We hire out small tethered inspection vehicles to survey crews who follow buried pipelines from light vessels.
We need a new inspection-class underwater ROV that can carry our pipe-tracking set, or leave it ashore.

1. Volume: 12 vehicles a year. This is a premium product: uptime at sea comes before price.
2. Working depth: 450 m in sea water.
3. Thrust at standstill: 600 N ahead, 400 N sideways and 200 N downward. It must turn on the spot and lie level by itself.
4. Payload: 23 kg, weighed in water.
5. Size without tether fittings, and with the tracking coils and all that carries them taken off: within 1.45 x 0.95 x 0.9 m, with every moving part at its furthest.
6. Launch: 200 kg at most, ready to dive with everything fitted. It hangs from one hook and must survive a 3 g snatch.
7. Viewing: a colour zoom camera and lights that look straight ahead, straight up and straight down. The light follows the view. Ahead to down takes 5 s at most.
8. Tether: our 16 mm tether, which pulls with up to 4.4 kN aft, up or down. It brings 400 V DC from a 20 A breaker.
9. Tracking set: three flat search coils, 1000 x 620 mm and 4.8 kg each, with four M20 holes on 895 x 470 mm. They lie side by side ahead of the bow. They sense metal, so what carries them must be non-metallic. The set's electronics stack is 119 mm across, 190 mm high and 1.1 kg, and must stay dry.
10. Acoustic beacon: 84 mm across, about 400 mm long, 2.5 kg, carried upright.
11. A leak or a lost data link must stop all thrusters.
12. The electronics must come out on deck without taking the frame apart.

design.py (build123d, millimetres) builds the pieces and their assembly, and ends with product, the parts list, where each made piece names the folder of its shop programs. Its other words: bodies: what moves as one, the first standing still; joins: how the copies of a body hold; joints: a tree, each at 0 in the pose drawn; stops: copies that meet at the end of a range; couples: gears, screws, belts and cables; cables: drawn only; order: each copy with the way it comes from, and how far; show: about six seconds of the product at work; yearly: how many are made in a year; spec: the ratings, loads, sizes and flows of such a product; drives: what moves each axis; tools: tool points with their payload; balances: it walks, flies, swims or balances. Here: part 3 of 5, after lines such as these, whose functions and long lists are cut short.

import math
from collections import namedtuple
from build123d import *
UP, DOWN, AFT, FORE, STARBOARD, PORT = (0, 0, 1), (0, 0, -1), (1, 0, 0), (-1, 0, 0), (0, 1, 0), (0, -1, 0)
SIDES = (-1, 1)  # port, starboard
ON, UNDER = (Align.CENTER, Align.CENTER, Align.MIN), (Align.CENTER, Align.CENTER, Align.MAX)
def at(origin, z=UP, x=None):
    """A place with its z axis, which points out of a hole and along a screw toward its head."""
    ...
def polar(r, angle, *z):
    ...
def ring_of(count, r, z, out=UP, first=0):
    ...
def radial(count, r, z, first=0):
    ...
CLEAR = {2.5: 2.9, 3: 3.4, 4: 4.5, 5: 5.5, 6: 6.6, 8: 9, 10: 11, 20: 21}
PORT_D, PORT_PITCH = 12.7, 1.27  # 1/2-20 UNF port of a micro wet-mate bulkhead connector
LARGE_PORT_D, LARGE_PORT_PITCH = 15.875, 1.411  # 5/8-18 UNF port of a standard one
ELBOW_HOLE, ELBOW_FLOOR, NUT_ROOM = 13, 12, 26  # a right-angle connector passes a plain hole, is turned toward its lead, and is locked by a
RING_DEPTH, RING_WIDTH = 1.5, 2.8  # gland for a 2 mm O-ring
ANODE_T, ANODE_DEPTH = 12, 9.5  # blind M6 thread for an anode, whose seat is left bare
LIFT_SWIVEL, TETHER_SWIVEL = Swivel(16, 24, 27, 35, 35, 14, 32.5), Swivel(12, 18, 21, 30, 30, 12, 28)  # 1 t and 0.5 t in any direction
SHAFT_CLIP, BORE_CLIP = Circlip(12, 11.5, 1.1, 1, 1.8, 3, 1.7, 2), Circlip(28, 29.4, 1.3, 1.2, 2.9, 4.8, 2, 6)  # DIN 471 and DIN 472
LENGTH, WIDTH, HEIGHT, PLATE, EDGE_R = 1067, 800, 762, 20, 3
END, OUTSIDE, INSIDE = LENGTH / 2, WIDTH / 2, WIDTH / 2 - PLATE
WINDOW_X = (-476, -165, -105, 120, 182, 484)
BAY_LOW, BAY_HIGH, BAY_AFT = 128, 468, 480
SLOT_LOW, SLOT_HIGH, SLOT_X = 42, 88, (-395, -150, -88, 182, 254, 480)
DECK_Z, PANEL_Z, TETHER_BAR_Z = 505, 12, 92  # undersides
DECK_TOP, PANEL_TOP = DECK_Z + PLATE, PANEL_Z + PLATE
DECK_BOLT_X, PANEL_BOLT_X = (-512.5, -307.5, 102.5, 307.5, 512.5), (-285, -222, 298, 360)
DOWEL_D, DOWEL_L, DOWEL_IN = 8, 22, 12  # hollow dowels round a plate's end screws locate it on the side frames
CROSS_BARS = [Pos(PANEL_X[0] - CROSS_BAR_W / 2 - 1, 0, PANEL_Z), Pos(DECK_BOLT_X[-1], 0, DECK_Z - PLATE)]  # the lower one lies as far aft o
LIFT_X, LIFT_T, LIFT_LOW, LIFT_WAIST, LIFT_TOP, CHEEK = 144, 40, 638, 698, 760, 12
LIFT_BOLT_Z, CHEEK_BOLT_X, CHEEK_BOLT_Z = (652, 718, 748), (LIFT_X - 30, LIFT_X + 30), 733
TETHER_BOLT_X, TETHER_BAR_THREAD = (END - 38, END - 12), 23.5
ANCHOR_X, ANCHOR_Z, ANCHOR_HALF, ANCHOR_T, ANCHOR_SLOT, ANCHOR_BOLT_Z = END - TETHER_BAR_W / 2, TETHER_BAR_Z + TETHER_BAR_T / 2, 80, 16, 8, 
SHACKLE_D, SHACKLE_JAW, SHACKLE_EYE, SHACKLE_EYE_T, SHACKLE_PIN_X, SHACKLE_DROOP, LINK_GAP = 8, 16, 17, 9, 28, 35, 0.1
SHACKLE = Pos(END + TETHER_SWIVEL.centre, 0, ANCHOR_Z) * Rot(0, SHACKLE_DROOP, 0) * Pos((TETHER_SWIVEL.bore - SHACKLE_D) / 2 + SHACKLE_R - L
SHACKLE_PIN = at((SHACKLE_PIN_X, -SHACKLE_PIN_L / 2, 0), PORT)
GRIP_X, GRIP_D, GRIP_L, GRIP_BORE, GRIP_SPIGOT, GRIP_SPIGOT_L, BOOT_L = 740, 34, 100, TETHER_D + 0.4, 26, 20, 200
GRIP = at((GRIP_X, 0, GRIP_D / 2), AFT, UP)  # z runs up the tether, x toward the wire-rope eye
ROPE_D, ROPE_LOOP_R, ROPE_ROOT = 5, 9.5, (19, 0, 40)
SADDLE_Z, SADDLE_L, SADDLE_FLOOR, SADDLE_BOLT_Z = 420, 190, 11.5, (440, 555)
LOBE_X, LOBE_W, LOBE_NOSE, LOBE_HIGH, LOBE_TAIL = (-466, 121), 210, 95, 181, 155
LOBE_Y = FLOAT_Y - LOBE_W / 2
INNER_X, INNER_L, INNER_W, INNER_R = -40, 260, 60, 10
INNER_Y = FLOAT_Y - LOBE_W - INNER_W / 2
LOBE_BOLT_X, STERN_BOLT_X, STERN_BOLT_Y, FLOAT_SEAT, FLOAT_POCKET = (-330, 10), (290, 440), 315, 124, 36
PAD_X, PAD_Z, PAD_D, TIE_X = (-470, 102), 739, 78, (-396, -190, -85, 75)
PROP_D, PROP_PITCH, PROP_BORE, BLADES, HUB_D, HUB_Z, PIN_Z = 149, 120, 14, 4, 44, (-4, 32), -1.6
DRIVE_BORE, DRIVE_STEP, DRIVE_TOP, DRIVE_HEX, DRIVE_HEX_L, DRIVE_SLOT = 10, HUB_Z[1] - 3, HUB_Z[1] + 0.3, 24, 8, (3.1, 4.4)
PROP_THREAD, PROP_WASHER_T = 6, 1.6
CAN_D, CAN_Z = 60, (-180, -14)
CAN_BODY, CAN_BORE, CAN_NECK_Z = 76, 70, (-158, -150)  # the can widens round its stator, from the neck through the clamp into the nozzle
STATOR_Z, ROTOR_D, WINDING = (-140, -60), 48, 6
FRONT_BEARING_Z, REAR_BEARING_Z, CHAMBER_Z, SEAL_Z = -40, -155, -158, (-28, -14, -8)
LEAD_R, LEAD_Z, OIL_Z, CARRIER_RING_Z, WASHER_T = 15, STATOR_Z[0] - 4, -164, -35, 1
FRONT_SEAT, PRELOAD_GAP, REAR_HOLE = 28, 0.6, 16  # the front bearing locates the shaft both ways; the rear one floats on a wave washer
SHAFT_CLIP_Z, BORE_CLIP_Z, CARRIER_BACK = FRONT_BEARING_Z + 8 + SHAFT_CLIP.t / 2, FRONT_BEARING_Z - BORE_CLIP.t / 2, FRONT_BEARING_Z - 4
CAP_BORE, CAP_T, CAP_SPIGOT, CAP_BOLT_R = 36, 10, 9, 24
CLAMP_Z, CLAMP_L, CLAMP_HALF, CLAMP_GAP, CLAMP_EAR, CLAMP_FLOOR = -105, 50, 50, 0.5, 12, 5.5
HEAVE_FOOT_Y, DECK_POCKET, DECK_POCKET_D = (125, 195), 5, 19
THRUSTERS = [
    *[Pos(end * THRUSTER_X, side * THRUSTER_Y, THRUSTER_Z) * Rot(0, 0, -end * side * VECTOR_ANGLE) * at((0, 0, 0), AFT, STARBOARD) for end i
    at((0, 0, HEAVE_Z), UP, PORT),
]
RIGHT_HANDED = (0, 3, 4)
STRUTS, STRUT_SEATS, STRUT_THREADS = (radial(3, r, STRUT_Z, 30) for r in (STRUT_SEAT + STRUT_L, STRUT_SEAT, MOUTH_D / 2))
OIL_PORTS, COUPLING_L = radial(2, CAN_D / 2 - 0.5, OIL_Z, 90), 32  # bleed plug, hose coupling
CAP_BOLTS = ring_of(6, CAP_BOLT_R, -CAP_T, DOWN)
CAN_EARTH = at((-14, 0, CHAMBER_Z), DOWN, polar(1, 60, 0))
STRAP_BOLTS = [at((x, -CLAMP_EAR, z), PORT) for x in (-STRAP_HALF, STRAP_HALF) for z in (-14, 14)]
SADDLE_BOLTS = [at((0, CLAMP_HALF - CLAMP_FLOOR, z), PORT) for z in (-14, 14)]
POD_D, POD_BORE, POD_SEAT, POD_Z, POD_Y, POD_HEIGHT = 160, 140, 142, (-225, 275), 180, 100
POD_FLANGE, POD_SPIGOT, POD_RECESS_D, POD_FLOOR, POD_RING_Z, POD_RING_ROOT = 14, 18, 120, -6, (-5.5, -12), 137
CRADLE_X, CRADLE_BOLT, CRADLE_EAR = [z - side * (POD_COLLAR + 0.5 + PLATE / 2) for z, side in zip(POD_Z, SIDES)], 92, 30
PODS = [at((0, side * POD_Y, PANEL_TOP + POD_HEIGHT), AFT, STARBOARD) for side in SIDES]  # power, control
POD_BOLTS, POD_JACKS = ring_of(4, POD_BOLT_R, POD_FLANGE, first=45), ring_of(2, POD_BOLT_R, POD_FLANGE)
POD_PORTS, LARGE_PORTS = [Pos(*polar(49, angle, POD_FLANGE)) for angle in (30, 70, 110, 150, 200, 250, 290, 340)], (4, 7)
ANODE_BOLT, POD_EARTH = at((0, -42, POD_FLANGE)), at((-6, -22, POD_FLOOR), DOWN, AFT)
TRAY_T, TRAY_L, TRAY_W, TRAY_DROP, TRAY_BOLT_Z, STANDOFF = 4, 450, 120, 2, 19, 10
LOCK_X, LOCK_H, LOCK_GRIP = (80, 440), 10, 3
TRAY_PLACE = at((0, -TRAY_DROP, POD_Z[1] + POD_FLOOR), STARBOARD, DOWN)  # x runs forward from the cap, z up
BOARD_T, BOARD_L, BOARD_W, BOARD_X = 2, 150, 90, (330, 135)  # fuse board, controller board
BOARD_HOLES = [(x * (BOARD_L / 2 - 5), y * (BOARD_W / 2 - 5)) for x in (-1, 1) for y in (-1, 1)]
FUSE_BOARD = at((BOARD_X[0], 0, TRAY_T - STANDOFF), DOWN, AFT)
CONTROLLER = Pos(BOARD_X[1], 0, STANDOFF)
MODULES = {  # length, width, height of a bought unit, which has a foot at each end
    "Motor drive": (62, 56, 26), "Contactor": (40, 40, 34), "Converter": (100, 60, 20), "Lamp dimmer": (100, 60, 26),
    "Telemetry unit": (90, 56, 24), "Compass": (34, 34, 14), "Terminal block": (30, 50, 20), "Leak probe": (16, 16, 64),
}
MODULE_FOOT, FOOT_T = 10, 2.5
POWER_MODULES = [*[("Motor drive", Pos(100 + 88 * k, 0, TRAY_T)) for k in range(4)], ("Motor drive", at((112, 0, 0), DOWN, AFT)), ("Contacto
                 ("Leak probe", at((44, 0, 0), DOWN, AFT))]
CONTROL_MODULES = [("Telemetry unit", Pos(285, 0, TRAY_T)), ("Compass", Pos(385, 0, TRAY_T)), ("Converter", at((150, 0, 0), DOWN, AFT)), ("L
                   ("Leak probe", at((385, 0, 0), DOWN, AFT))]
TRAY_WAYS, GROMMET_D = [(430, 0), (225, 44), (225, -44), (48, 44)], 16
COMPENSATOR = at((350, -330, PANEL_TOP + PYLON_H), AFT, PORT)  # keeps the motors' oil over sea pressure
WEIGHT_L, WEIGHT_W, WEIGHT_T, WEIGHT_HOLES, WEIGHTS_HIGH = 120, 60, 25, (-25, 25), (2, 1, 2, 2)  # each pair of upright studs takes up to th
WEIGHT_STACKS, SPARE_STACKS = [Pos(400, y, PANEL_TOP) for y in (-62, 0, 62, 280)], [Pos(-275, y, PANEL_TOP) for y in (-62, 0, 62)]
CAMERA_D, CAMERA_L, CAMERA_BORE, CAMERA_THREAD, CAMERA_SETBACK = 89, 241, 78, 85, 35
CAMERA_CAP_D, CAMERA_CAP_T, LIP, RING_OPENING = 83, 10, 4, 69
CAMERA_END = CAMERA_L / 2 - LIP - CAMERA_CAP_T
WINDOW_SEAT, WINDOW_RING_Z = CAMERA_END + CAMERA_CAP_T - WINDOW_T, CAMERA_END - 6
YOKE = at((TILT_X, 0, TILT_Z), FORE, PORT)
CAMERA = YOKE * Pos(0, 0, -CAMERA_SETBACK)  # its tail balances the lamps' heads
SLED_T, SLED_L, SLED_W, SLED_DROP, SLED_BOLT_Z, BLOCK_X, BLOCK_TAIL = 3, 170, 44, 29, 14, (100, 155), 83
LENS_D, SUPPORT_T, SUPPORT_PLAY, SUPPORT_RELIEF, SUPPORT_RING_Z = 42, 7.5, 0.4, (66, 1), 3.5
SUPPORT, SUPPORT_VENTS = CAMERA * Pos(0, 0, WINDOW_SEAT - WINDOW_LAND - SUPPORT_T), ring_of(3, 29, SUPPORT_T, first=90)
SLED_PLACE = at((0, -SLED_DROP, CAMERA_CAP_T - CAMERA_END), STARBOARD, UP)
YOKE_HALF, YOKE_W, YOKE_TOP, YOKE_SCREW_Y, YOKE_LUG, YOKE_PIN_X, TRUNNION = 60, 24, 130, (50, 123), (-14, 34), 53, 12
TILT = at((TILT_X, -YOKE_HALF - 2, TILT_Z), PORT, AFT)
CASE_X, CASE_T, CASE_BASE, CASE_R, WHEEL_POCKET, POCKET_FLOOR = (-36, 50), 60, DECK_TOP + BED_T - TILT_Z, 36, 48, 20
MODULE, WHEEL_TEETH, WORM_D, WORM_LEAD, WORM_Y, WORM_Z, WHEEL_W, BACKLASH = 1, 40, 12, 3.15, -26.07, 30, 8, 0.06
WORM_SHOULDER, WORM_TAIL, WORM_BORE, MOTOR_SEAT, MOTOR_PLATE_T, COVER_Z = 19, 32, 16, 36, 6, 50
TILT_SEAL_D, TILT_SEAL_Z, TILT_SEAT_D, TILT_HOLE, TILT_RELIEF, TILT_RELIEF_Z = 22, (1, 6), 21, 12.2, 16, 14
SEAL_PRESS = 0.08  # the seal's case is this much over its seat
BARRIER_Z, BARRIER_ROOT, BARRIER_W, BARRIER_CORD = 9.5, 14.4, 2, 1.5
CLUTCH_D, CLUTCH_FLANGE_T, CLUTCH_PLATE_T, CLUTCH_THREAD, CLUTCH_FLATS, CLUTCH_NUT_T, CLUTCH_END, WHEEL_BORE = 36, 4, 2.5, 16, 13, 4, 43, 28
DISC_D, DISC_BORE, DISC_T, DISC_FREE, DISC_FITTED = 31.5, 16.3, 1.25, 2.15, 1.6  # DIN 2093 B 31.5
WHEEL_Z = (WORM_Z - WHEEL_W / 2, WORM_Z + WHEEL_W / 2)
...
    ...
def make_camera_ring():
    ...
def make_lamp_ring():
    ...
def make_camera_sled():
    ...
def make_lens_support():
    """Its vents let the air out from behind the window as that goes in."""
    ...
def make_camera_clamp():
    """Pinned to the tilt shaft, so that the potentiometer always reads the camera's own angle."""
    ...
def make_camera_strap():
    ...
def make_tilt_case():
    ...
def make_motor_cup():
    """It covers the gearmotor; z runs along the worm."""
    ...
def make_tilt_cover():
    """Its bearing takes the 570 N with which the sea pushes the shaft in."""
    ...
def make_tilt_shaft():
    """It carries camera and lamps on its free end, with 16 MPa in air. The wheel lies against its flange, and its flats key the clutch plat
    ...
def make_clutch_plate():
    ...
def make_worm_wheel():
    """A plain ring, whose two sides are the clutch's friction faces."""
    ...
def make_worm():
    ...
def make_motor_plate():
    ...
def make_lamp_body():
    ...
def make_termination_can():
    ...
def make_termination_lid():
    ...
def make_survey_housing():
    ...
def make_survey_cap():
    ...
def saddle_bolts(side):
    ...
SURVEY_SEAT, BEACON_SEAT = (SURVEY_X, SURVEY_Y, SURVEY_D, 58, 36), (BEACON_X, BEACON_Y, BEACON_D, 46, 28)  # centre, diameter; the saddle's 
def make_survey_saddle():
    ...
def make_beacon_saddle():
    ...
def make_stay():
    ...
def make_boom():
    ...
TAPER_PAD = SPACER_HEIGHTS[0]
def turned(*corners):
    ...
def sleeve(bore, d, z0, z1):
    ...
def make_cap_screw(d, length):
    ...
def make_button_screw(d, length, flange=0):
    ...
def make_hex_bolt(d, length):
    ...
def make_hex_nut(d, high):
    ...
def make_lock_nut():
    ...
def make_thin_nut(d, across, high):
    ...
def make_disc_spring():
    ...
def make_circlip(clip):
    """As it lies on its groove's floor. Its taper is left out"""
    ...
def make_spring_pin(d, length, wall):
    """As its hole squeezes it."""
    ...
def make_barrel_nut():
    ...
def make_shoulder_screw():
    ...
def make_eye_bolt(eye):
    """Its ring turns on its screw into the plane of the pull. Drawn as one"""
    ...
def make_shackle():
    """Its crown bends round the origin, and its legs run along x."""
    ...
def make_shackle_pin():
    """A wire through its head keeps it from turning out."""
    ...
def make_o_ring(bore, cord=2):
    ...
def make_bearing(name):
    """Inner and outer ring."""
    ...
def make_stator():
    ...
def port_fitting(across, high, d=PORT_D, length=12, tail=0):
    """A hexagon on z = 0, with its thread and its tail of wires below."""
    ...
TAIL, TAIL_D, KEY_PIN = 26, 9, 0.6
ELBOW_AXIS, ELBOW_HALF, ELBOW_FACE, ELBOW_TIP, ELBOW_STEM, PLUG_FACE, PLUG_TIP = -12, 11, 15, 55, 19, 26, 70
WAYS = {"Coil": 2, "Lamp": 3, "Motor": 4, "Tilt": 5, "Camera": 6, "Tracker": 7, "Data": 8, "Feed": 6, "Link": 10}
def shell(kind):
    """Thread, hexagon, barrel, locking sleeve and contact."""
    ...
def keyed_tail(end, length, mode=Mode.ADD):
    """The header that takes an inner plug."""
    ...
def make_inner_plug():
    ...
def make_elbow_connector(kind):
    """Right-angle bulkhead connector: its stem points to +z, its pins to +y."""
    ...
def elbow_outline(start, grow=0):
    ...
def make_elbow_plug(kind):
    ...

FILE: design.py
def make_plug_strap():
    """A rubber loop round the connector's back, whose collar lies on the plug's shoulders."""
    t = 1.5
    with BuildPart() as p:
        extrude(elbow_outline((-ELBOW_HALF - t, ELBOW_HALF + t - 0.1), t), 6 + t, both=True)
        extrude(elbow_outline((-ELBOW_HALF, ELBOW_HALF - 0.1)), 6, both=True, mode=Mode.SUBTRACT)
        extrude(outline(*symmetric((3, -20), (3, 44), (6 + t, 44), (6 + t, 50)), plane=Plane((0, 0, ELBOW_AXIS), x_dir=UP, z_dir=FORE)), 20, both=True, mode=Mode.INTERSECT)
    return p.part


def contacts(kind, into, mode, place=Pos()):
    """On the mating face: pins, or their hollows, that run up (1) or down (-1)."""
    *_, barrel, _, d = shell(kind)
    for k, contact in enumerate(ring_of(WAYS[kind], 0.32 * barrel, PLUG_FACE, (0, 0, into))):
        with Locations(place * contact):
            Cylinder((d + KEY_PIN * (k == 0)) / 2, 10, align=ON, mode=mode)


def make_socket(kind, inlet=False):
    d, across, barrel, *_ = shell(kind)
    with BuildPart() as p:
        port_fitting(across, 8, d, tail=TAIL)
        Cylinder(barrel / 2, PLUG_FACE, align=ON)
        contacts(kind, *((1, Mode.ADD) if inlet else (-1, Mode.SUBTRACT)))
    return p.part


def make_plug(kind, inlet=False):
    _, _, barrel, d, _ = shell(kind)
    with BuildPart() as p:
        revolve(half_section((barrel, 10), (d, 10, -1), (d, 38, -2), (barrel + 0.5, 38), (barrel / 2 + 5, PLUG_TIP), (0, PLUG_TIP), (0, PLUG_FACE), (barrel, PLUG_FACE)), Axis.Z)
        contacts(kind, *((1, Mode.SUBTRACT) if inlet else (-1, Mode.ADD)))
    return p.part


def make_coil_junction():
    with BuildPart() as p:
        with BuildSketch(Plane.XZ), Locations((0, JUNCTION_W / 2)):
            RectangleRounded(JUNCTION_W, JUNCTION_W, 2)
        extrude(amount=2 * JUNCTION_PITCH, both=True)
        for kind, port in JUNCTION_PORTS:
            with Locations(port):
                Cylinder(shell(kind)[2] / 2, PLUG_FACE, align=ON)
            contacts(kind, -1, Mode.SUBTRACT, port)
    return p.part


def make_port_plug(d=PORT_D, across=19, high=7, tail=0):
    with BuildPart() as p:
        port_fitting(across, high, d, tail=tail)
    return p.part


def make_hose_barb():
    """A quick coupling whose two halves shut when they are parted. Drawn mated, as one"""
    neck = COUPLING_L - 11
    with BuildPart() as p:
        port_fitting(9, 4, 5, 6)
        revolve(half_section((0, 4), (7, 4), (7, 7), (11, 7, -0.5), (11, neck, -1), (4, neck), (4, neck + 6), (5, neck + 6), (3.6, COUPLING_L), (0, COUPLING_L)), Axis.Z)
        Cylinder(1.2, 2 * COUPLING_L, mode=Mode.SUBTRACT)
    return p.part


def make_gland(d):
    """Its dome is narrower than its hexagon, so that a socket passes over it."""
    across, high = {12: (17, 22), 16: (22, 25)}[d]
    with BuildPart() as p:
        port_fitting(across, 8, d, 8)
        revolve(half_section((0, 8), (across - 3, 8), (across - 3, high, 3), (0, high)), Axis.Z)
        Cylinder(d - 9 if d == 12 else 5, 2 * high, mode=Mode.SUBTRACT)
    return p.part


RESTRICTOR_L = 70


def make_tether_inlet():
    with BuildPart() as p:
        port_fitting(28, 10, 20, 14, TAIL)
        revolve(half_section((0, 10), (27, 10), (20, RESTRICTOR_L), (0, RESTRICTOR_L)), Axis.Z)
    return p.part


def make_tether_grip():
    """The tether's strength member is potted in its body, and so are both ends of the wire rope that goes round the shackle's pin."""
    to_pin = spot(GRIP.inverse() * SHACKLE, SHACKLE_PIN_X, 0, 0) - ROPE_ROOT
    eye, reach = Plane(ROPE_ROOT, x_dir=to_pin, z_dir=STARBOARD), to_pin.length - ROPE_LOOP_R + (ROPE_D + SHACKLE_D) / 2 + LINK_GAP
    with BuildPart() as p:
        revolve(half_section((GRIP_BORE, 0, 1.5), (22, 0, 1), (GRIP_D, 25), (GRIP_D, GRIP_L), (GRIP_SPIGOT, GRIP_L), (GRIP_SPIGOT, GRIP_L + GRIP_SPIGOT_L, -0.5), (GRIP_BORE, GRIP_L + GRIP_SPIGOT_L)), Axis.Z)
        with Locations(at(ROPE_ROOT, to_pin)):
            Cylinder(7, 20)
        with BuildLine(eye) as rope:
            leg = Line((0, 3), (reach, ROPE_LOOP_R))
            TangentArc(leg @ 1, (reach, -ROPE_LOOP_R), tangent=leg % 1)
            Line((reach, -ROPE_LOOP_R), (0, -3))
        with BuildSketch(Plane(rope.wire() ^ 0)):
            Circle(ROPE_D / 2)
        sweep(path=rope.wire())
    return p.part


def make_bend_restrictor():
    socket = GRIP_SPIGOT + 0.2
    return turned((socket, 0), (GRIP_D, 0), (GRIP_D, 2 * GRIP_SPIGOT_L), (20, BOOT_L, 0.5), (GRIP_BORE, BOOT_L, 1), (GRIP_BORE, GRIP_SPIGOT_L), (socket, GRIP_SPIGOT_L))


def make_module(name):
    length, width, high = MODULES[name]
    with BuildPart() as p:
        Box(length, width, high, align=ON)
        chamfer(p.faces().sort_by(Axis.Z)[-1].edges(), 1.5)
        Box(length + 2 * MODULE_FOOT, 20, FOOT_T, align=ON)
        holes(lifted(module_bolts(name), FOOT_T), CLEAR[3], FOOT_T)
    return p.part


def make_grommet():
    return turned((10, -1.5), (18, -1.5), *gland(18, GROMMET_D, TRAY_T / 2, width=TRAY_T), (18, TRAY_T + 1.5), (10, TRAY_T + 1.5))


def make_wedge_lock():
    """Its screw spreads it between the tray's edge, which lies on y = 0, and the tube's bore. Drawn tight and as one bar"""
    half, reach = (LOCK_X[1] - LOCK_X[0]) / 2, (POD_BORE - TRAY_W) / 2
    with BuildPart() as p:
        with BuildSketch(Plane.YZ):
            with Locations((-TRAY_W / 2, 0)):
                Circle(POD_BORE / 2)
            with Locations((-LOCK_GRIP, 0)):
                Rectangle(2 * reach, LOCK_H, align=(Align.MIN, Align.CENTER), mode=Mode.INTERSECT)
            Rectangle(2 * LOCK_GRIP, TRAY_T, align=(Align.MAX, Align.CENTER), mode=Mode.SUBTRACT)
        extrude(amount=half, both=True)
        with Locations(at((half, reach / 2, 0), AFT)):
            Cylinder(3.5, 4, align=ON)
        with BuildSketch(Plane.YZ.offset(half + 4)), Locations((reach / 2, 0)):
            RegularPolygon(1.5, 6, major_radius=False)
        extrude(amount=-2.5, mode=Mode.SUBTRACT)
    return p.part


PROBE_L = TERM_L - TERM_SPIGOT - TERM_FLOOR - 3


def make_can_probe():
    """A rod whose electrodes end 3 over the can's floor."""
    with BuildPart() as p:
        port_fitting(7, 5, 3, 5)
        Cylinder(2.5, PROBE_L, align=ON)
    return p.part


def make_tracker_stack():
    with BuildPart() as p:
        revolve(half_section((STACK_BORE, SURVEY_LEDGE), (SURVEY_BORE - 1, SURVEY_LEDGE, -1), (SURVEY_BORE - 1, STACK_TOP), (STACK_BORE, STACK_TOP)), Axis.Z)
        holes([STACK_DOWEL * Rot(180, 0, 0)], 4.2, 8)
        for plug in STACK_PLUGS:
            keyed_tail(plug, plug.position.Z - STACK_TOP)
    return p.part


def make_band_liner(arc):
    with BuildPart() as p:
        revolve(half_section(*gland(SURVEY_D, SURVEY_D + 2 * LINER_T, 0, width=LINER_W)).rotate(Axis.Z, -arc / 2), Axis.Z, arc)
    return p.part


def make_stay_plug():
    with BuildPart() as p:
        with BuildSketch():
            RectangleRounded(BOX, BOX, 2)
        extrude(amount=3)
        Box(BOX - 2 * BOX_WALL, BOX - 2 * BOX_WALL, 15, align=UNDER)
        Box(BOX - 3 * BOX_WALL, BOX - 3 * BOX_WALL, 15, align=UNDER, mode=Mode.SUBTRACT)
    return p.part


LUG_T, LUG_L, LUG_AXIS = 0.6, 8, 1.5


def make_earth_lug():
    with BuildPart() as p:
        Cylinder(3, LUG_T, align=ON)
        with Locations((LUG_L / 2, 0, 0)):
            Box(LUG_L, 2.4, LUG_T, align=ON)
        with Locations(at((3.5, 0, LUG_AXIS), AFT)):
            Cylinder(1.3, LUG_L - 3.5, align=ON)
        holes([Pos(0, 0, LUG_T)], 3.2, LUG_T)
    return p.part


def make_cable_clip():
    """A P-clip whose foot lies on z = 0; its lead runs along y."""
    with BuildPart() as p:
        with Locations(at((0, 0, CLIP_DROP), STARBOARD)):
            Cylinder(CLIP_DROP, 12)
        extrude(window(0, CLIP_REACH + 6, -6, 6, 0, 3, 3, 0), 3)
        holes([at((0, 6, CLIP_DROP), STARBOARD)], 10, 12)
        holes([Pos(CLIP_REACH, 0, 3)], CLEAR[5], 3)
    return p.part


def make_camera_block():
    with BuildPart() as p:
        extrude(window(BLOCK_TAIL, SLED_L, -24, 24, 3), 52)
        with Locations(at((SLED_L, 0, SLED_DROP - SLED_T), AFT)):
            Cylinder(LENS_D / 2, 14, align=ON)
        chamfer(p.faces().sort_by(Axis.X)[-1].edges(), 0.5)
        holes([at((x, 0, 0), DOWN) for x in BLOCK_X], 3, 6)
    return p.part


MOTOR_FACE, MOTOR_D, MOTOR_L = MOTOR_SEAT + MOTOR_PLATE_T, 25, 52


def make_gearmotor():
    with BuildPart() as p:
        revolve(half_section((4.1, MOTOR_FACE - 2.5), (7, MOTOR_FACE - 2.5), (7, MOTOR_FACE), (MOTOR_D, MOTOR_FACE), (MOTOR_D, MOTOR_FACE + MOTOR_L, -1), (0, MOTOR_FACE + MOTOR_L),
                             (0, MOTOR_FACE + 8.1), (4.1, MOTOR_FACE + 8.1)), Axis.Z)
        holes(lifted(MOTOR_SEATS, -MOTOR_PLATE_T), 2.5, 5)
    return p.part


def make_gearmotor_shaft():
    with BuildPart() as p:
        revolve(half_section((0, WORM_TAIL - 5), (4, WORM_TAIL - 5, -0.3), (4, MOTOR_FACE + 8), (0, MOTOR_FACE + 8)), Axis.Z)
        with Locations(*[(0, side * 2.48, WORM_TAIL + 1) for side in SIDES]):
            Box(6, 2, 7, align=UNDER, mode=Mode.SUBTRACT)
    return p.part


POT_D, POT_T = 40, 6


def make_potentiometer():
    with BuildPart() as p:
        revolve(half_section((16.2, COVER_Z - POT_T), (POT_D, COVER_Z - POT_T, -0.5), (POT_D, COVER_Z), (16.2, COVER_Z)), Axis.Z)
        with Locations((0, -17, COVER_Z)):
            Box(10, 11, POT_T + 1, align=UNDER)
        holes(lifted(POT_BOLTS, POT_T), CLEAR[2.5], POT_T)
    return p.part


def bulb_pins(mode):
    with Locations(*[(side * BULB_PINS / 2, 0, HOLDER_Z[2]) for side in SIDES]):
        Cylinder(0.75, 6, align=UNDER, mode=mode)


def make_bulb():
    base = HOLDER_Z[2]
    rim = base + BULB_L
    with BuildPart() as p:
        revolve(half_section((0, base), (14, base), (14, base + 10), (38, base + 20, 20), (47, rim - 2), (BULB_RIM, rim - 2), (BULB_RIM, rim), (44, rim), (34, base + 22, 15), (8, base + 13),
                             (8, base + 28, 3), (0, base + 28)), Axis.Z)
        bulb_pins(Mode.ADD)
    return p.part


def make_lamp_holder():
    under, ears, face = HOLDER_Z
    with BuildPart() as p:
        revolve(half_section((0, under), (18, under), (18, face, -0.5), (0, face)), Axis.Z)
        with BuildSketch(Plane.XY.offset(under)):
            SlotCenterToCenter(2 * HOLDER_FEET[0].position.Y, 7, rotation=90)
        extrude(amount=ears - under)
        with Locations(*HOLDER_FEET):
            Cylinder(3.2, under - LAMP_FLOOR, align=ON)
        holes(lifted(HOLDER_FEET, ears - LAMP_FLOOR), CLEAR[3], ears - LAMP_FLOOR)
        bulb_pins(Mode.SUBTRACT)
    return p.part


COMPENSATOR_BARBS = ring_of(5, 18, -60, DOWN, first=90)


def make_compensator():
    with BuildPart() as p:
        revolve(half_section((0, -60), (CAN_BODY, -60, -2), (CAN_BODY, CLAMP_L / 2 + 3), (80, CLAMP_L / 2 + 3, -1), (80, 70, 6), (12, 70), (12, 86), (0, 86)), Axis.Z)
        with Locations(*COMPENSATOR_BARBS):
            Cylinder(2.5, 10, align=ON)
    return p.part


def make_trim_weight():
    with BuildPart() as p:
        Box(WEIGHT_L, WEIGHT_W, WEIGHT_T, align=ON)
        chamfer(p.faces().sort_by(Axis.Z)[-1].edges(), 3)
        holes([Pos(x, 0, WEIGHT_T) for x in WEIGHT_HOLES], CLEAR[6], WEIGHT_T)
    return p.part


def make_beacon_head():
    with BuildPart() as p:
        revolve(half_section((0, 335), (60, 335), (60, 345), (BEACON_HEAD_D, 345), (BEACON_HEAD_D, BEACON_TOP, 10), (0, BEACON_TOP)), Axis.Z)
        holes(radial(2, BEACON_HEAD_D / 2, BEACON_TOP - 16, 90), 6, 6)  # for a pin spanner
    return p.part


def make_beacon_base():
    with BuildPart() as p:
        revolve(half_section((0, -BEACON_STEM), (12, -BEACON_STEM, 2), (12, 10 - BEACON_STEM), (6, 10 - BEACON_STEM), (6, 0), (BEACON_D, 0, -2), (BEACON_D, 24), (60, 24), (60, 34), (0, 34)), Axis.Z)
        with Locations(*BEACON_SCREWS):
            Cylinder(3.5, 4, align=ON)
        with BuildSketch(Plane.XY.offset(-4)), Locations(*[tuple(s.position)[:2] for s in BEACON_SCREWS]):
            RegularPolygon(1.5, 6, major_radius=False)
        extrude(amount=2.5, mode=Mode.SUBTRACT)
    return p.part


def make_search_coil():
    foot_x, top = (COIL_BAR_X[0] - COIL_BAR_X[1]) / 2, COIL_BAR_Z - BOX / 2 - COIL_Z
    feet = [Pos(x * foot_x, y * COIL_BOLT, top) for x in SIDES for y in SIDES]
    with BuildPart() as p:
        with BuildSketch():
            RectangleRounded(COIL_L, COIL_W, COIL_CORNER + COIL_TUBE)
            RectangleRounded(COIL_L - 2 * COIL_TUBE, COIL_W - 2 * COIL_TUBE, COIL_CORNER, mode=Mode.SUBTRACT)
        extrude(amount=COIL_TUBE / 2, both=True)
        fillet(p.faces().filter_by(Axis.Z).edges(), COIL_TUBE / 2 - 3)
        with Locations(*feet):
            Cylinder(BOX / 2 + 3, top + COIL_Z - COIL_FOOT_Z, align=UNDER)
        with Locations(at((COIL_L / 2 - 5, 0, 0), AFT)):
            Cylinder(10, 35, align=ON)
        holes(feet, CLEAR[20], top + COIL_Z - COIL_FOOT_Z)
    return p.part


def band(*circles, width=BAND_W, t=BAND_T, buckle=(22, 8), buckles=(30,)):
    """A strap drawn round circles (x, y, r), anticlockwise; its buckles sit that far along the run from the first to the second."""
    def loop(grow):
        runs = []
        for (ax, ay, ar), (bx, by, br) in zip(circles, circles[1:] + circles[:1]):
            normal = Vector(polar(1, math.degrees(math.atan2(by - ay, bx - ax) - math.acos((ar - br) / math.hypot(bx - ax, by - ay)))))
            runs.append((Vector(ax, ay) + normal * (ar + grow), Vector(bx, by) + normal * (br + grow)))
        with BuildSketch() as s:
            with BuildLine():
                for (a, b), (c, _) in zip(runs, runs[1:] + runs[:1]):
                    Line(a, b)
                    if (c - b).length > 1e-4:
                        TangentArc(b, c, tangent=b - a)
            make_face()
        return s.sketch, runs[0]

    (outer, (a, b)), (inner, _) = loop(t), loop(0)
    with BuildPart() as p:
        extrude(outer, width / 2, both=True)
        with Locations(*[at(a + (b - a).normalized() * min(far, (b - a).length / 2), (b - a).cross(Vector(UP)), b - a) * Pos(0, 0, -t / 2) for far in buckles]):
            Box(buckle[0], width, buckle[1], align=ON)
        extrude(inner, width / 2, both=True, mode=Mode.SUBTRACT)
    return p.part


def make_instrument_band(post_x, x, y, d, buckles=(30,)):
    """Round the stern post and a cylinder, drawn for the port side."""
    post = [(post_x + EDGE_R, -OUTSIDE + EDGE_R, EDGE_R), (x, -abs(y), d / 2), (post_x + EDGE_R, -INSIDE - EDGE_R, EDGE_R)]
    return band(*post, buckles=buckles)


def make_box_band(foot, angle, x, rail):
    """Round a stay or boom and the frame's rail, which spans the heights rail; x runs to starboard, y up."""
    reach = half_depth(angle) + BAND_W / 2 * abs(math.tan(math.radians(angle))) - 2
    low, high = (centre_z(foot, angle, x) + side * reach for side in SIDES)
    outer, inner = -OUTSIDE - BOX + 2, -OUTSIDE - 2
    bottom, top = ((-INSIDE - EDGE_R, z - side * EDGE_R, EDGE_R) for z, side in zip(rail, SIDES))
    flank = -OUTSIDE + EDGE_R
    rest = [(inner, low, 2), bottom, top, (flank, *top[1:])] if rail[1] > high else [(flank, *bottom[1:]), bottom, top, (inner, high, 2)]
    return band((outer, high, 2), (outer, low, 2), *rest)


def make_coil_bar_tie():
    """Round a coil bar and the coil's lead, which lies along its after face."""
    corner = BOX / 2 - 2
    return band((corner, corner, 2), (-corner, corner, 2), (-corner, -corner, 2), (corner, -corner, 2), (BOX / 2 + 3.2, 0, 3.2), width=5, t=1.2, buckle=(6, 4))


def make_boom_tie():
    corner = BOX / 2 - 2
    return band((corner, corner, 2), (-corner, corner, 2), (-corner, -corner, 2), (corner, -corner, 2), width=5, t=1.2, buckle=(6, 4))


def make_junction_tie():
    """Round the rear coil bar and the junction that stands on it."""
    corner = BOX / 2 - 2
    top = corner + JUNCTION_W
    return band((-corner, -corner, 2), (corner, -corner, 2), (corner, top, 2), (corner + 4 - JUNCTION_W, top, 2), (-corner, corner, 2), width=5, t=1.2, buckle=(6, 4))


def make_rail_tie():
    """Round the port rail and the coils' lead, which lies along its inner face; x runs to starboard, y up."""
    x, y = PLATE / 2 - EDGE_R, (BAY_LOW - SLOT_HIGH) / 2 - EDGE_R
    return band((x, y, EDGE_R), (-x, y, EDGE_R), (-x, -y, EDGE_R), (x, -y, EDGE_R), (PLATE / 2 + 3.2, 0, 3.2), width=5, t=1.2, buckle=(6, 4))


def make_round_band(d, width, t, buckle):
    with BuildPart() as p:
        Cylinder(d / 2 + t, width)
        with Locations(at((d / 2, 0, 0), AFT, STARBOARD)):
            Box(buckle[0], width, buckle[1], align=ON)
        Cylinder(d / 2, width, mode=Mode.SUBTRACT)
    return p.part


# ================================================================ where the copies stand
def each(places, inner):
    return [p * q for p in places for q in inner]


def raised(places, z):
    return [Pos(0, 0, z) * p for p in places]


def across_box(point, y):
    """On both sides, pointing outboard."""
    return [at((point.X, side * y, point.Z), (0, side, 0)) for side in SIDES]


SIDE_FRAMES = [at((0, y, 0), PORT, AFT) for y in (-INSIDE, OUTSIDE)]
BARRELS = [*raised(barrel_holes(DECK_BOLT_X), DECK_Z), *raised(barrel_holes(PANEL_BOLT_X), PANEL_Z), *each(CROSS_BARS, barrel_holes([0]))]
DOWELS = [place for xs, z in PLATE_EDGES for place in raised(edge_bolts(ends(xs)), z)]
FRAME_SCREWS = [*[place for xs, z in PLATE_EDGES for place in raised(edge_bolts(xs, y=OUTSIDE), z)], *[b for z in LIFT_BOLT_Z for b in edge_bolts([LIFT_X], z, OUTSIDE)],
                *edge_bolts(TETHER_BOLT_X, ANCHOR_Z, OUTSIDE)]
ANCHORS = [at((ANCHOR_X, side * INSIDE, ANCHOR_Z), (0, -side, 0), AFT) for side in SIDES]
ANCHOR_SCREWS = [at((ANCHOR_X, side * OUTSIDE, ANCHOR_Z + z), (0, side, 0)) for side in SIDES for z in ANCHOR_BOLT_Z]
CHEEK_SCREWS = edge_bolts(CHEEK_BOLT_X, CHEEK_BOLT_Z, OUTSIDE)
LIFT_BEAM = at((LIFT_X - LIFT_T / 2, 0, 0), AFT, STARBOARD)
WORM_AXIS = TILT * WORM
END_CAPS = lifted(THRUSTERS, CAN_Z[0])
CAMERA_ENDS = [CAMERA * Pos(0, 0, -CAMERA_END), CAMERA * Pos(0, 0, CAMERA_END) * Rot(0, 180, 0)]  # cap, port
ELBOW_KINDS = {"Motor": lifted(END_CAPS, -CAP_T), "Tilt": [TILT * at((CUP_END, WORM_Y, WORM_Z), FORE, UP)], "Camera": lifted(CAMERA_ENDS[:1], -CAMERA_CAP_T), "Lamp": lifted(LAMPS, LAMP_Z[0])}
ELBOWS = [place for places in ELBOW_KINDS.values() for place in places]
PORT_CAPS, BLANK_CAPS = ([pod * end for pod in PODS] for end in POD_ENDS)
POWER_PORTS, CONTROL_PORTS = (each([cap], POD_PORTS) for cap in PORT_CAPS)
SPARE_PORT, DEPTH_PORT = 5, 4
SOCKETS = {"Motor": [POWER_PORTS[k] for k in (0, 1, 2, 3, 6)], "Feed": [TERMINATION * TERM_OUTLET], "Feed inlet": POWER_PORTS[7:], "Link": POWER_PORTS[4:5], "Link inlet": CONTROL_PORTS[7:],
           "Data": CONTROL_PORTS[:1], "Tilt": CONTROL_PORTS[1:2], "Camera": CONTROL_PORTS[2:3], "Tracker": CONTROL_PORTS[3:4], "Lamp": CONTROL_PORTS[5:7]}
COIL_PORTS, TRUNK_PORTS = ([JUNCTION * port for kind, port in JUNCTION_PORTS if kind == wanted] for wanted in ("Coil", "Data"))

ANODES = [*each(BLANK_CAPS, [ANODE_BOLT]), LIFT_BEAM * LIFT_ANODE, Pos(0, 0, TETHER_BAR_Z) * TETHER_ANODE, Pos(0, 0, DECK_TOP) * BED_ANODE]
TRAYS = [pod * TRAY_PLACE for pod in PODS]
BOARDS = [TRAYS[0] * FUSE_BOARD, TRAYS[1] * CONTROLLER]
UNITS = [*[(name, TRAYS[0] * p) for name, p in POWER_MODULES], *[(name, TRAYS[1] * p) for name, p in CONTROL_MODULES], ("Terminal block", TERMINATION * TERMINAL_BLOCK)]
UNIT_SCREWS = lifted([b for name, p in UNITS for b in module_bolts(name, p)], FOOT_T)
EARTHS = [*each(THRUSTERS, [CAN_EARTH]), *each(PORT_CAPS, [POD_EARTH]), *each(LAMPS, [LAMP_EARTH]), TERMINATION * TERM_EARTH]
LOCKS = [Pos(sum(LOCK_X) / 2, side * TRAY_W / 2, TRAY_T / 2) * Rot(90 - 90 * side, 0, 0) for side in SIDES]
WEIGHTS = [stack * Pos(0, 0, k * WEIGHT_T) for stack, high in zip(WEIGHT_STACKS, WEIGHTS_HIGH) for k in range(high)]
WEIGHT_STUDS = each(WEIGHT_STACKS, [Pos(x, 0, 0) for x in WEIGHT_HOLES])
WEIGHT_NUTS = [stack * Pos(x, 0, high * WEIGHT_T) for stack, high in zip(WEIGHT_STACKS, WEIGHTS_HIGH) for x in WEIGHT_HOLES]
RAIL_Z = (SLOT_HIGH + BAY_LOW) / 2
SLED = CAMERA * SLED_PLACE
BEACON = Pos(BEACON_X, BEACON_Y, BEACON_Z)
LINED_SURVEY = (SURVEY_X, SURVEY_Y, SURVEY_D + 2 * LINER_T)
FLOAT_BOLTS = [Pos(b.position.X, b.position.Y, DECK_TOP + FLOAT_SEAT) for b in DECK_FLOAT_BOLTS]
BOX_POINTS = [spot(bar, x, 0, 0) for bar, stop in ((STAY, STAY_STOP), (BOOM, BOOM_STOP)) for x in (0, stop)]
COIL_BARS, COIL_BOLTS = [at((x, 0, COIL_BAR_Z), UP, STARBOARD) for x in COIL_BAR_X], [(x, y) for x in COIL_BAR_X for y in COIL_BOLT_Y]
CORE_BAYS = [((a + b) / 2, int((b - a - CLEAR[20]) / (CORE_L + CORE_GAP))) for a, b in zip(COIL_BOLT_Y, COIL_BOLT_Y[1:])]  # middle, blocks
CORES = [Pos(y + (k - (count - 1) / 2) * (CORE_L + CORE_GAP), 0, GLUE_LINE - CORE_PLAY / 2) for y, count in CORE_BAYS for k in range(count)]
NUT_SEATS = [boom_face(x, 1) + TAPER_PAD if abs(y) == BOX_Y else COIL_BAR_TOP for x, y in COIL_BOLTS]
NYLON_BOLTS = {"Coil bolt": 125, "Rear boom bolt": 180, "Front boom bolt": 215}
COIL_BOLT_KINDS = ["Coil bolt" if abs(y) != BOX_Y else "Rear boom bolt" if x == COIL_BAR_X[0] else "Front boom bolt" for x, y in COIL_BOLTS]
POST_X = (464.7, WINDOW_X[-1])  # the stern post's front edge under each band
STAY_RAIL, BOOM_RAIL = (684.5, 758.5), (SLOT_HIGH, BAY_LOW)  # lower and upper edge of the rail under each band


def from_below(places, z):
    return [at((p.position.X, p.position.Y, z), DOWN) for p in places]


def units(name):
    return [place for n, place in UNITS if n == name]


def nylon_bolts(kind):
    return [at((x, y, COIL_FOOT_Z), DOWN) for (x, y), k in zip(COIL_BOLTS, COIL_BOLT_KINDS) if k == kind]


def copies(piece, places):
    return [place * piece for place in places]


if __name__ == "__main__":
    inner_6001, outer_6001 = make_bearing("6001")
    inner_608, outer_608 = make_bearing("608")
    inner_6801, outer_6801 = make_bearing("6801")
    inner_6000, outer_6000 = make_bearing("6000")
    inner_688, outer_688 = make_bearing("688")
    worm_bearings = [WORM_AXIS * Pos(0, 0, z) for z in (-WORM_SHOULDER - 5, WORM_SHOULDER)]
    assembly = Compound(children=[
        *copies(make_side_frame(), SIDE_FRAMES),  # Side frame
        Pos(0, 0, DECK_Z) * make_deck(),  # Deck-1
        Pos(0, 0, PANEL_Z) * make_bottom_panel(),  # Bottom panel-1
        *copies(make_cross_bar(), CROSS_BARS),  # Cross bar
        Pos(0, 0, TETHER_BAR_Z) * make_tether_bar(),  # Tether bar-1
        *copies(make_tether_cheek(), ANCHORS),  # Tether cheek
        *copies(make_button_screw(8, 35, 17.8), ANCHOR_SCREWS),  # Anchor screw
        Pos(0, 0, TETHER_BAR_Z) * TOW_ARM * make_tow_arm(),  # Tow arm-1
        *copies(make_cap_screw(8, 35), raised(TOW_BOLTS, TETHER_BAR_Z + PLATE)),  # Tow screw
        Pos(0, 0, TETHER_BAR_Z) * TETHER_EYE * make_eye_bolt(TETHER_SWIVEL),  # Tether swivel-1
        SHACKLE * make_shackle(),  # Shackle-1
        SHACKLE * SHACKLE_PIN * make_shackle_pin(),  # Shackle pin-1
        GRIP * make_tether_grip(),  # Tether grip-1
        GRIP * Pos(0, 0, GRIP_L) * make_bend_restrictor(),  # Bend restrictor-1
        LIFT_BEAM * make_lift_beam(),  # Lift beam-1
        *copies(make_lift_cheek(), [at((LIFT_X, y, 0), PORT, AFT) for y in (CHEEK - INSIDE, INSIDE)]),  # Lift cheek
        LIFT_BEAM * EYE_BOLT * make_eye_bolt(LIFT_SWIVEL),  # Eye bolt-1
        *copies(make_barrel_nut(), lifted(BARRELS, -PLATE / 2)),  # Barrel nut
        *copies(turned((6.2, -DOWEL_IN), (DOWEL_D, -DOWEL_IN, -0.5), (DOWEL_D, DOWEL_L - DOWEL_IN, -0.5), (6.2, DOWEL_L - DOWEL_IN)), DOWELS),  # Hollow dowel
        *copies(make_button_screw(6, 50, 13.6), FRAME_SCREWS),  # Frame screw
        *copies(make_button_screw(6, 35, 13.6), [*from_below(BED_TILT_BOLTS, DECK_TOP), *from_below(BED_BRIDGE_BOLTS, DECK_Z)]),  # Mount screw
        *copies(make_button_screw(6, 30, 13.6), CHEEK_SCREWS),  # Cheek screw
        *copies(make_button_screw(8, 30, 17.8), [*raised(DECK_PYLON_BOLTS, DECK_Z - DECK_POCKET), *from_below(PANEL_PYLON_BOLTS, PANEL_Z)]),  # Pylon screw
        Pos(0, 0, DECK_TOP) * make_camera_bed(),  # Camera bed-1
        *copies(make_cap_screw(8, 55), raised(BED_PYLON_BOLTS, DECK_TOP)),  # Bed screw
        *copies(make_cable_clip(), CLIPS),  # Cable clip
        *copies(make_button_screw(5, 16), lifted(CLIP_BOLTS, 3)),  # Clip screw
        *copies(make_bow_float(), [Pos(0, side * LOBE_Y, DECK_TOP) for side in SIDES]),  # Bow float
        *copies(make_inner_float(), [Pos(INNER_X, side * INNER_Y, DECK_TOP + LOBE_TAIL / 2) for side in SIDES]),  # Inner float
        Pos(0, 0, DECK_TOP) * make_stern_float(),  # Stern float-1
        *copies(sleeve(10.5, 30, 0, 2.5), FLOAT_BOLTS),  # Float washer
        *copies(make_cap_screw(10, 160), lifted(FLOAT_BOLTS, 2.5)),  # Float bolt
        Pos(0, -INSIDE - PLATE / 2, PAD_Z) * make_rail_padding(),  # Rail padding-1
        *copies(make_round_band(PAD_D, 5, 1.2, (6, 4)), [at((x, -INSIDE - PLATE / 2, PAD_Z), AFT, STARBOARD) for x in TIE_X]),  # Padding tie

        *copies(make_nozzle(), THRUSTERS),  # Nozzle
        *copies(make_motor_can(), THRUSTERS),  # Motor can
        *copies(make_seal_carrier(), THRUSTERS),  # Seal carrier
        *copies(make_end_cap(), END_CAPS),  # End cap
        *copies(make_thruster_shaft(), THRUSTERS),  # Thruster shaft
        *copies(make_propeller_right(), [t for k, t in enumerate(THRUSTERS) if k in RIGHT_HANDED]),  # Propeller right
        *copies(make_propeller_left(), [t for k, t in enumerate(THRUSTERS) if k not in RIGHT_HANDED]),  # Propeller left
        *copies(make_drive_sleeve(), THRUSTERS),  # Drive sleeve
        *copies(make_stator(), THRUSTERS),  # Stator
        *copies(sleeve(14.05, ROTOR_D, *STATOR_Z), THRUSTERS),  # Magnet rotor
        *copies(inner_6001, lifted(THRUSTERS, FRONT_BEARING_Z)),  # Front bearing inner
        *copies(outer_6001, lifted(THRUSTERS, FRONT_BEARING_Z)),  # Front bearing outer
        *copies(make_circlip(SHAFT_CLIP), lifted(THRUSTERS, SHAFT_CLIP_Z)),  # Shaft circlip
        *copies(make_circlip(BORE_CLIP), lifted(THRUSTERS, BORE_CLIP_Z)),  # Bore circlip
        *copies(inner_608, lifted(THRUSTERS, REAR_BEARING_Z)),  # Rear bearing inner
        *copies(outer_608, lifted(THRUSTERS, REAR_BEARING_Z)),  # Rear bearing outer
        *copies(sleeve(17, 21.6, 0, PRELOAD_GAP + 0.2), lifted(THRUSTERS, REAR_BEARING_Z - PRELOAD_GAP)),  # Wave washer
        *copies(sleeve(9.967, 20, *SEAL_Z[:2]), THRUSTERS),  # Seal head
        *copies(sleeve(10.6, 21.05, *SEAL_Z[1:]), THRUSTERS),  # Seal seat
        *copies(make_o_ring(CAN_BORE - 3), lifted(THRUSTERS, CARRIER_RING_Z)),  # O-ring 67
        *copies(make_o_ring(33), lifted(END_CAPS, CAP_SPIGOT / 2)),  # O-ring 33
        *copies(sleeve(0, 3, 0, 20), [t * at((-10, 0, PIN_Z), AFT) for t in THRUSTERS]),  # Drive pin
        *copies(sleeve(6.4, 18, 0, PROP_WASHER_T), lifted(THRUSTERS, DRIVE_TOP)),  # Propeller washer
        *copies(make_lock_nut(), lifted(THRUSTERS, DRIVE_TOP + PROP_WASHER_T)),  # Propeller nut
        *copies(make_shoulder_screw(), each(THRUSTERS, STRUTS)),  # Nozzle strut
        *copies(make_button_screw(4, 16), [*each(END_CAPS, CAP_BOLTS), *each([TILT], COVER_BOLTS), *each([WORM_AXIS], CUP_BOLTS)]),  # Cap screw
        *copies(sleeve(5.1, 9, 0, WASHER_T), each(THRUSTERS, OIL_PORTS)),  # Sealing washer
        *copies(make_cap_screw(5, 8), lifted(each(THRUSTERS, OIL_PORTS[:1]), WASHER_T)),  # Oil plug
        *copies(make_hose_barb(), lifted(each(THRUSTERS, OIL_PORTS[1:]), WASHER_T)),  # Hose barb
        *copies(make_earth_lug(), EARTHS),  # Earth lug
        *copies(make_button_screw(3, 6), lifted(EARTHS, LUG_T)),  # Earth screw
        *copies(make_elbow_connector("Motor"), ELBOW_KINDS["Motor"]),  # Motor elbow
        *copies(make_elbow_plug("Motor"), ELBOW_KINDS["Motor"]),  # Motor elbow plug
        *copies(make_elbow_connector("Tilt"), ELBOW_KINDS["Tilt"]),  # Tilt elbow
        *copies(make_elbow_plug("Tilt"), ELBOW_KINDS["Tilt"]),  # Tilt elbow plug
        *copies(make_elbow_connector("Camera"), ELBOW_KINDS["Camera"]),  # Camera elbow
        *copies(make_elbow_plug("Camera"), ELBOW_KINDS["Camera"]),  # Camera elbow plug
        *copies(make_elbow_connector("Lamp"), ELBOW_KINDS["Lamp"]),  # Lamp elbow
        *copies(make_elbow_plug("Lamp"), ELBOW_KINDS["Lamp"]),  # Lamp elbow plug
        *copies(make_thin_nut(PORT_D, 17, 5), lifted(ELBOWS, ELBOW_FLOOR)),  # Connector nut
        *copies(make_plug_strap(), ELBOWS),  # Plug strap
        *copies(make_inner_plug(), [*lifted(ELBOWS[:6], TAIL), *each([SURVEY], STACK_PLUGS)]),  # Inner plug
        *copies(make_clamp_saddle(), CLAMPS),  # Clamp saddle
        *copies(make_clamp_strap(), CLAMPS),  # Clamp strap
        *copies(make_cap_screw(5, 25), [*each(CLAMPS, STRAP_BOLTS), *each([YOKE], YOKE_SCREWS)]),  # Strap screw
        *copies(make_cap_screw(6, 20), [*each(CLAMPS, SADDLE_BOLTS), *lifted(ANODES, ANODE_T)]),  # Saddle screw
        *copies(make_pylon(), [*CLAMPS[:4], COMPENSATOR]),  # Pylon
        CLAMPS[4] * make_heave_pylon(),  # Heave pylon-1
        COMPENSATOR * make_compensator(),  # Compensator-1

        *copies(make_pod_tube(), PODS),  # Pod tube
        *copies(make_port_cap(), PORT_CAPS),  # Port cap
        *copies(make_blank_cap(), BLANK_CAPS),  # Blank cap
        *copies(make_o_ring(POD_RING_ROOT, 3), each(PORT_CAPS + BLANK_CAPS, [Pos(0, 0, z) for z in POD_RING_Z])),  # O-ring 137
        *copies(make_cap_screw(4, 35), each(PORT_CAPS + BLANK_CAPS, POD_BOLTS)),  # Pod screw
        *copies(make_cap_screw(4, 25), [*each([TERMINATION], TERM_BOLTS), *each([SURVEY], lifted(SURVEY_BOLTS, SURVEY_FLANGE))]),  # Lid screw
        *copies(make_socket("Motor"), SOCKETS["Motor"]),  # Motor socket
        *copies(make_plug("Motor"), SOCKETS["Motor"]),  # Motor plug
        *copies(make_socket("Feed"), SOCKETS["Feed"]),  # Feed socket
        *copies(make_plug("Feed"), SOCKETS["Feed"]),  # Feed plug
        *copies(make_socket("Feed", inlet=True), SOCKETS["Feed inlet"]),  # Feed inlet socket
        *copies(make_plug("Feed", inlet=True), SOCKETS["Feed inlet"]),  # Feed inlet plug
        *copies(make_socket("Link"), SOCKETS["Link"]),  # Link socket
        *copies(make_plug("Link"), SOCKETS["Link"]),  # Link plug
        *copies(make_socket("Link", inlet=True), SOCKETS["Link inlet"]),  # Link inlet socket
        *copies(make_plug("Link", inlet=True), SOCKETS["Link inlet"]),  # Link inlet plug
        *copies(make_socket("Data"), SOCKETS["Data"]),  # Data socket
        *copies(make_plug("Data"), SOCKETS["Data"] + TRUNK_PORTS),  # Data plug
        *copies(make_socket("Tilt"), SOCKETS["Tilt"]),  # Tilt socket
        *copies(make_plug("Tilt"), SOCKETS["Tilt"]),  # Tilt plug
        *copies(make_socket("Camera"), SOCKETS["Camera"]),  # Camera socket
        *copies(make_plug("Camera"), SOCKETS["Camera"]),  # Camera plug
        *copies(make_socket("Tracker"), SOCKETS["Tracker"]),  # Tracker socket
        *copies(make_plug("Tracker"), SOCKETS["Tracker"]),  # Tracker plug
        *copies(make_socket("Lamp"), SOCKETS["Lamp"]),  # Lamp socket
        *copies(make_plug("Lamp"), SOCKETS["Lamp"]),  # Lamp plug
        *copies(make_port_plug(), [*lifted(BLANK_CAPS, POD_FLANGE), POWER_PORTS[SPARE_PORT]]),  # Vent plug
        CONTROL_PORTS[DEPTH_PORT] * make_port_plug(LARGE_PORT_D, 22, 24, TAIL),  # Depth sensor-1
        *copies(turned((CLEAR[6], 0), (40, 0), (34, ANODE_T), (CLEAR[6], ANODE_T)), ANODES),  # Anode
        TRAYS[0] * make_power_tray(),  # Power tray-1
        TRAYS[1] * make_control_tray(),  # Control tray-1
        *copies(make_cap_screw(4, 10), each(TRAYS, TRAY_BOLTS)),  # Tray screw
        *copies(make_wedge_lock(), each(TRAYS, LOCKS)),  # Wedge lock
        BOARDS[0] * make_fuse_board(),  # Fuse board-1
        BOARDS[1] * make_controller_board(),  # Controller board-1
        *copies(sleeve(3, 4.2, 0, STANDOFF), each(BOARDS, [Pos(x, y, -STANDOFF) for x, y in BOARD_HOLES])),  # Standoff
        *copies(make_button_screw(3, 6), [*UNIT_SCREWS, *each(BOARDS, [Pos(x, y, BOARD_T) for x, y in BOARD_HOLES])]),  # Unit screw
        *copies(make_module("Motor drive"), units("Motor drive")),  # Motor drive
        *copies(make_module("Contactor"), units("Contactor")),  # Contactor
        *copies(make_module("Converter"), units("Converter")),  # Converter
        *copies(make_module("Lamp dimmer"), units("Lamp dimmer")),  # Lamp dimmer
        *copies(make_module("Telemetry unit"), units("Telemetry unit")),  # Telemetry unit
        *copies(make_module("Compass"), units("Compass")),  # Compass
        *copies(make_module("Leak probe"), units("Leak probe")),  # Leak probe
        *copies(make_grommet(), each(TRAYS, [Pos(x, y) for x, y in TRAY_WAYS])),  # Grommet
        *copies(make_module("Terminal block"), units("Terminal block")),  # Terminal block
        *copies(make_cradle(), [at((x - PLATE / 2, 0, PANEL_TOP), AFT, STARBOARD) for x in CRADLE_X]),  # Cradle
        *copies(make_pod_strap(), [pod * Pos(0, 0, x - PLATE / 2) for x in CRADLE_X for pod in PODS]),  # Pod strap
        *copies(make_hex_bolt(8, 50), [*raised(PANEL_CRADLE_BOLTS, PANEL_Z + POD_HEIGHT + CRADLE_EAR), *from_below(PANEL_CRADLE_BOLTS, PANEL_Z)]),  # Cradle bolt
        *copies(make_trim_weight(), WEIGHTS),  # Trim weight
        *copies(make_hex_bolt(6, 110), from_below(WEIGHT_STUDS, PANEL_Z)),  # Weight bolt
        *copies(make_hex_nut(6, 6), WEIGHT_NUTS),  # Weight nut

        CAMERA * make_camera_tube(),  # Camera tube-1
        CAMERA_ENDS[0] * make_camera_cap(),  # Camera cap-1
        CAMERA * Pos(0, 0, WINDOW_SEAT) * make_camera_port(),  # Camera port-1
        *copies(make_o_ring(CAMERA_BORE - 3), [CAMERA_ENDS[0] * Pos(0, 0, CAMERA_CAP_T / 2), CAMERA * Pos(0, 0, WINDOW_RING_Z), SUPPORT * Pos(0, 0, SUPPORT_RING_Z)]),  # O-ring 75
        *copies(make_camera_ring(), [end * Pos(0, 0, -CAMERA_CAP_T) * Rot(0, 180, 0) for end in CAMERA_ENDS]),  # Camera ring
        SLED * make_camera_sled(),  # Camera sled-1
        *copies(make_cap_screw(3, 8), each([SLED], SLED_BOLTS)),  # Sled screw
        SLED * Pos(0, 0, SLED_T) * make_camera_block(),  # Camera block-1
        *copies(make_button_screw(3, 8), [SLED * at((x, 0, 0), DOWN) for x in BLOCK_X]),  # Block screw
        SUPPORT * make_lens_support(),  # Lens support-1

        YOKE * make_camera_clamp(),  # Camera clamp-1
        YOKE * Pos(YOKE_PIN_X, 0, -10) * make_spring_pin(3, 20, 0.6),  # Spring pin-1
        YOKE * make_camera_strap(),  # Camera strap-1
        TILT * make_tilt_case(),  # Tilt case-1
        *copies(make_cap_screw(6, 10), each([TILT], STOP_HOLES[:2])),  # Stop screw
        WORM_AXIS * make_motor_cup(),  # Motor cup-1
        *copies(make_o_ring(CUP_SEAT - 3), [WORM_AXIS * Pos(0, 0, CASE_X[1] - CAP_SPIGOT / 2), SUPPORT * Pos(0, 0, SUPPORT_RING_Z)]),  # O-ring 41
        TILT * make_tilt_cover(),  # Tilt cover-1
        TILT * Pos(0, 0, COVER_Z + 5) * make_o_ring(WHEEL_POCKET - 3),  # O-ring 45-1
        TILT * make_tilt_shaft(),  # Tilt shaft-1
        TILT * sleeve(TRUNNION, TILT_SEAL_D + SEAL_PRESS, *TILT_SEAL_Z),  # Tilt seal-1
        TILT * Pos(0, 0, BARRIER_Z) * make_o_ring(TRUNNION, BARRIER_CORD),  # Barrier O-ring-1
        TILT * Pos(0, 0, POCKET_FLOOR - 5) * inner_6801,  # Tilt bearing inner-1
        TILT * Pos(0, 0, POCKET_FLOOR - 5) * outer_6801,  # Tilt bearing outer-1
        TILT * Pos(0, 0, COVER_Z + 1) * inner_6000,  # Cover bearing inner-1
        TILT * Pos(0, 0, COVER_Z + 1) * outer_6000,  # Cover bearing outer-1
        TILT * make_worm_wheel(),  # Worm wheel-1
        TILT * Pos(0, 0, WHEEL_Z[1]) * make_clutch_plate(),  # Clutch plate-1
        TILT * Pos(0, 0, DISC_Z) * make_disc_spring(),  # Disc spring-1
        TILT * Pos(0, 0, DISC_Z + DISC_FITTED) * make_thin_nut(CLUTCH_THREAD, 22, CLUTCH_NUT_T),  # Clutch nut-1
        WORM_AXIS * make_worm(),  # Worm-1
        *copies(inner_688, worm_bearings),  # Worm bearing inner
        *copies(outer_688, worm_bearings),  # Worm bearing outer
        WORM_AXIS * make_motor_plate(),  # Motor plate-1
        WORM_AXIS * Pos(*MOTOR_WAY) * sleeve(2.2, 3.5, 13, MOTOR_FACE + 3),  # Wire sleeve-1
        WORM_AXIS * make_gearmotor(),  # Gearmotor-1
        WORM_AXIS * make_gearmotor_shaft(),  # Gearmotor shaft-1
        *copies(make_cap_screw(2.5, 6), each([WORM_AXIS], lifted(MOTOR_SEATS, -3))),  # Motor screw
        *copies(make_cap_screw(2.5, 10), [*each([WORM_AXIS], PLATE_BOLTS), *each([TILT], lifted(POT_BOLTS, POT_T))]),  # Plate screw
        TILT * make_potentiometer(),  # Potentiometer-1
        TILT * sleeve(11.91, 16, COVER_Z - POT_T, COVER_Z - 0.5),  # Potentiometer rotor-1
        *copies(make_lamp_body(), LAMPS),  # Lamp body
        *copies(make_lamp_ring(), lifted(LAMPS, GLASS_SEAT + GLASS_T)),  # Lamp ring
        *copies(sleeve(0, GLASS_D, GLASS_SEAT, GLASS_SEAT + GLASS_T), LAMPS),  # Lamp glass
        *copies(make_o_ring(GLASS_RING), lifted(LAMPS, GLASS_SEAT - RING_DEPTH / 2)),  # Lamp O-ring
        *copies(make_lamp_holder(), LAMPS),  # Lamp holder
        *copies(make_cap_screw(3, 30), each(LAMPS, lifted(HOLDER_FEET, HOLDER_Z[1] - LAMP_FLOOR))),  # Holder screw
        *copies(make_bulb(), LAMPS),  # Lamp bulb

        TERMINATION * make_termination_can(),  # Termination can-1
        TERMINATION * make_termination_lid(),  # Termination lid-1
        TERMINATION * Pos(0, 0, -TERM_SPIGOT / 2) * make_o_ring(TERM_BORE - 3),  # O-ring 73-1
        TERMINATION * TERM_PROBE * make_can_probe(),  # Can probe-1
        *copies(make_button_screw(6, 30, 13.6), raised(DECK_TERM_BOLTS, DECK_Z)),  # Termination screw
        TERMINATION * TERM_INLET * make_tether_inlet(),  # Tether inlet-1
        TERMINATION * TERM_GLAND * make_gland(16),  # Data gland-1
        SURVEY * make_survey_housing(),  # Survey housing-1
        SURVEY * Pos(0, 0, SURVEY_L) * make_survey_cap(),  # Survey cap-1
        SURVEY * Pos(0, 0, SURVEY_L - SURVEY_SPIGOT / 2) * make_o_ring(SURVEY_BORE - 3),  # O-ring 117-1
        SURVEY * make_tracker_stack(),  # Tracker electronics-1
        SURVEY * STACK_DOWEL * Pos(0, 0, -6) * sleeve(0, 4, 0, 12),  # Stack dowel-1
        SURVEY * sleeve(98, 117, STACK_TOP, STACK_TOP + STACK_PAD),  # Stack pad-1
        *copies(make_gland(12), each([SURVEY], SURVEY_GLANDS)),  # Survey gland
        Pos(END, 0, SADDLE_Z) * make_survey_saddle(),  # Survey saddle-1
        Pos(END, 0, SADDLE_Z) * make_beacon_saddle(),  # Beacon saddle-1
        *copies(make_cap_screw(6, 25), [Pos(END, 0, SADDLE_Z) * b for side in SIDES for b in saddle_bolts(side)]),  # Post screw
        BEACON * turned((0, 36), (60, 36), (60, 24), (BEACON_D, 24), (BEACON_D, 345, -2), (60, 345), (60, 333), (0, 333)),  # Beacon body-1
        BEACON * make_beacon_head(),  # Beacon head-1
        BEACON * make_beacon_base(),  # Beacon base-1
        *copies(make_band_liner(280), [Pos(SURVEY_X, SURVEY_Y, z) * Rot(0, 0, 10) for z in BAND_Z]),  # Band liner
        SURVEY * Pos(0, 0, SURVEY_L - LINER_W / 2) * make_band_liner(360),  # Top liner-1
        Pos(0, 0, BAND_Z[0]) * make_instrument_band(POST_X[0], *LINED_SURVEY, TWIN_BUCKLES),  # Survey band low-1
        Pos(0, 0, BAND_Z[1]) * make_instrument_band(POST_X[1], *LINED_SURVEY, TWIN_BUCKLES),  # Survey band high-1
        SURVEY * Pos(0, 0, SURVEY_L - LINER_W / 2) * Rot(0, 0, -120) * make_round_band(LINED_SURVEY[2], BAND_W, BAND_T, (22, 8)),  # Survey band top-1
        at((0, 0, BAND_Z[0]), DOWN, AFT) * make_instrument_band(POST_X[0], *BEACON_SEAT[:3]),  # Beacon band low-1
        at((0, 0, BAND_Z[1]), DOWN, AFT) * make_instrument_band(POST_X[1], *BEACON_SEAT[:3]),  # Beacon band high-1

        *copies(make_stay(), [Pos(0, side * BOX_Y, 0) * STAY for side in SIDES]),  # Stay
        *copies(make_stay_plug(), [Pos(0, side * BOX_Y, 0) * STAY * at((STAY_X[1], 0, 0), AFT) for side in SIDES]),  # Stay plug
        *copies(make_boom(), [Pos(0, side * BOX_Y, 0) * BOOM for side in SIDES]),  # Boom
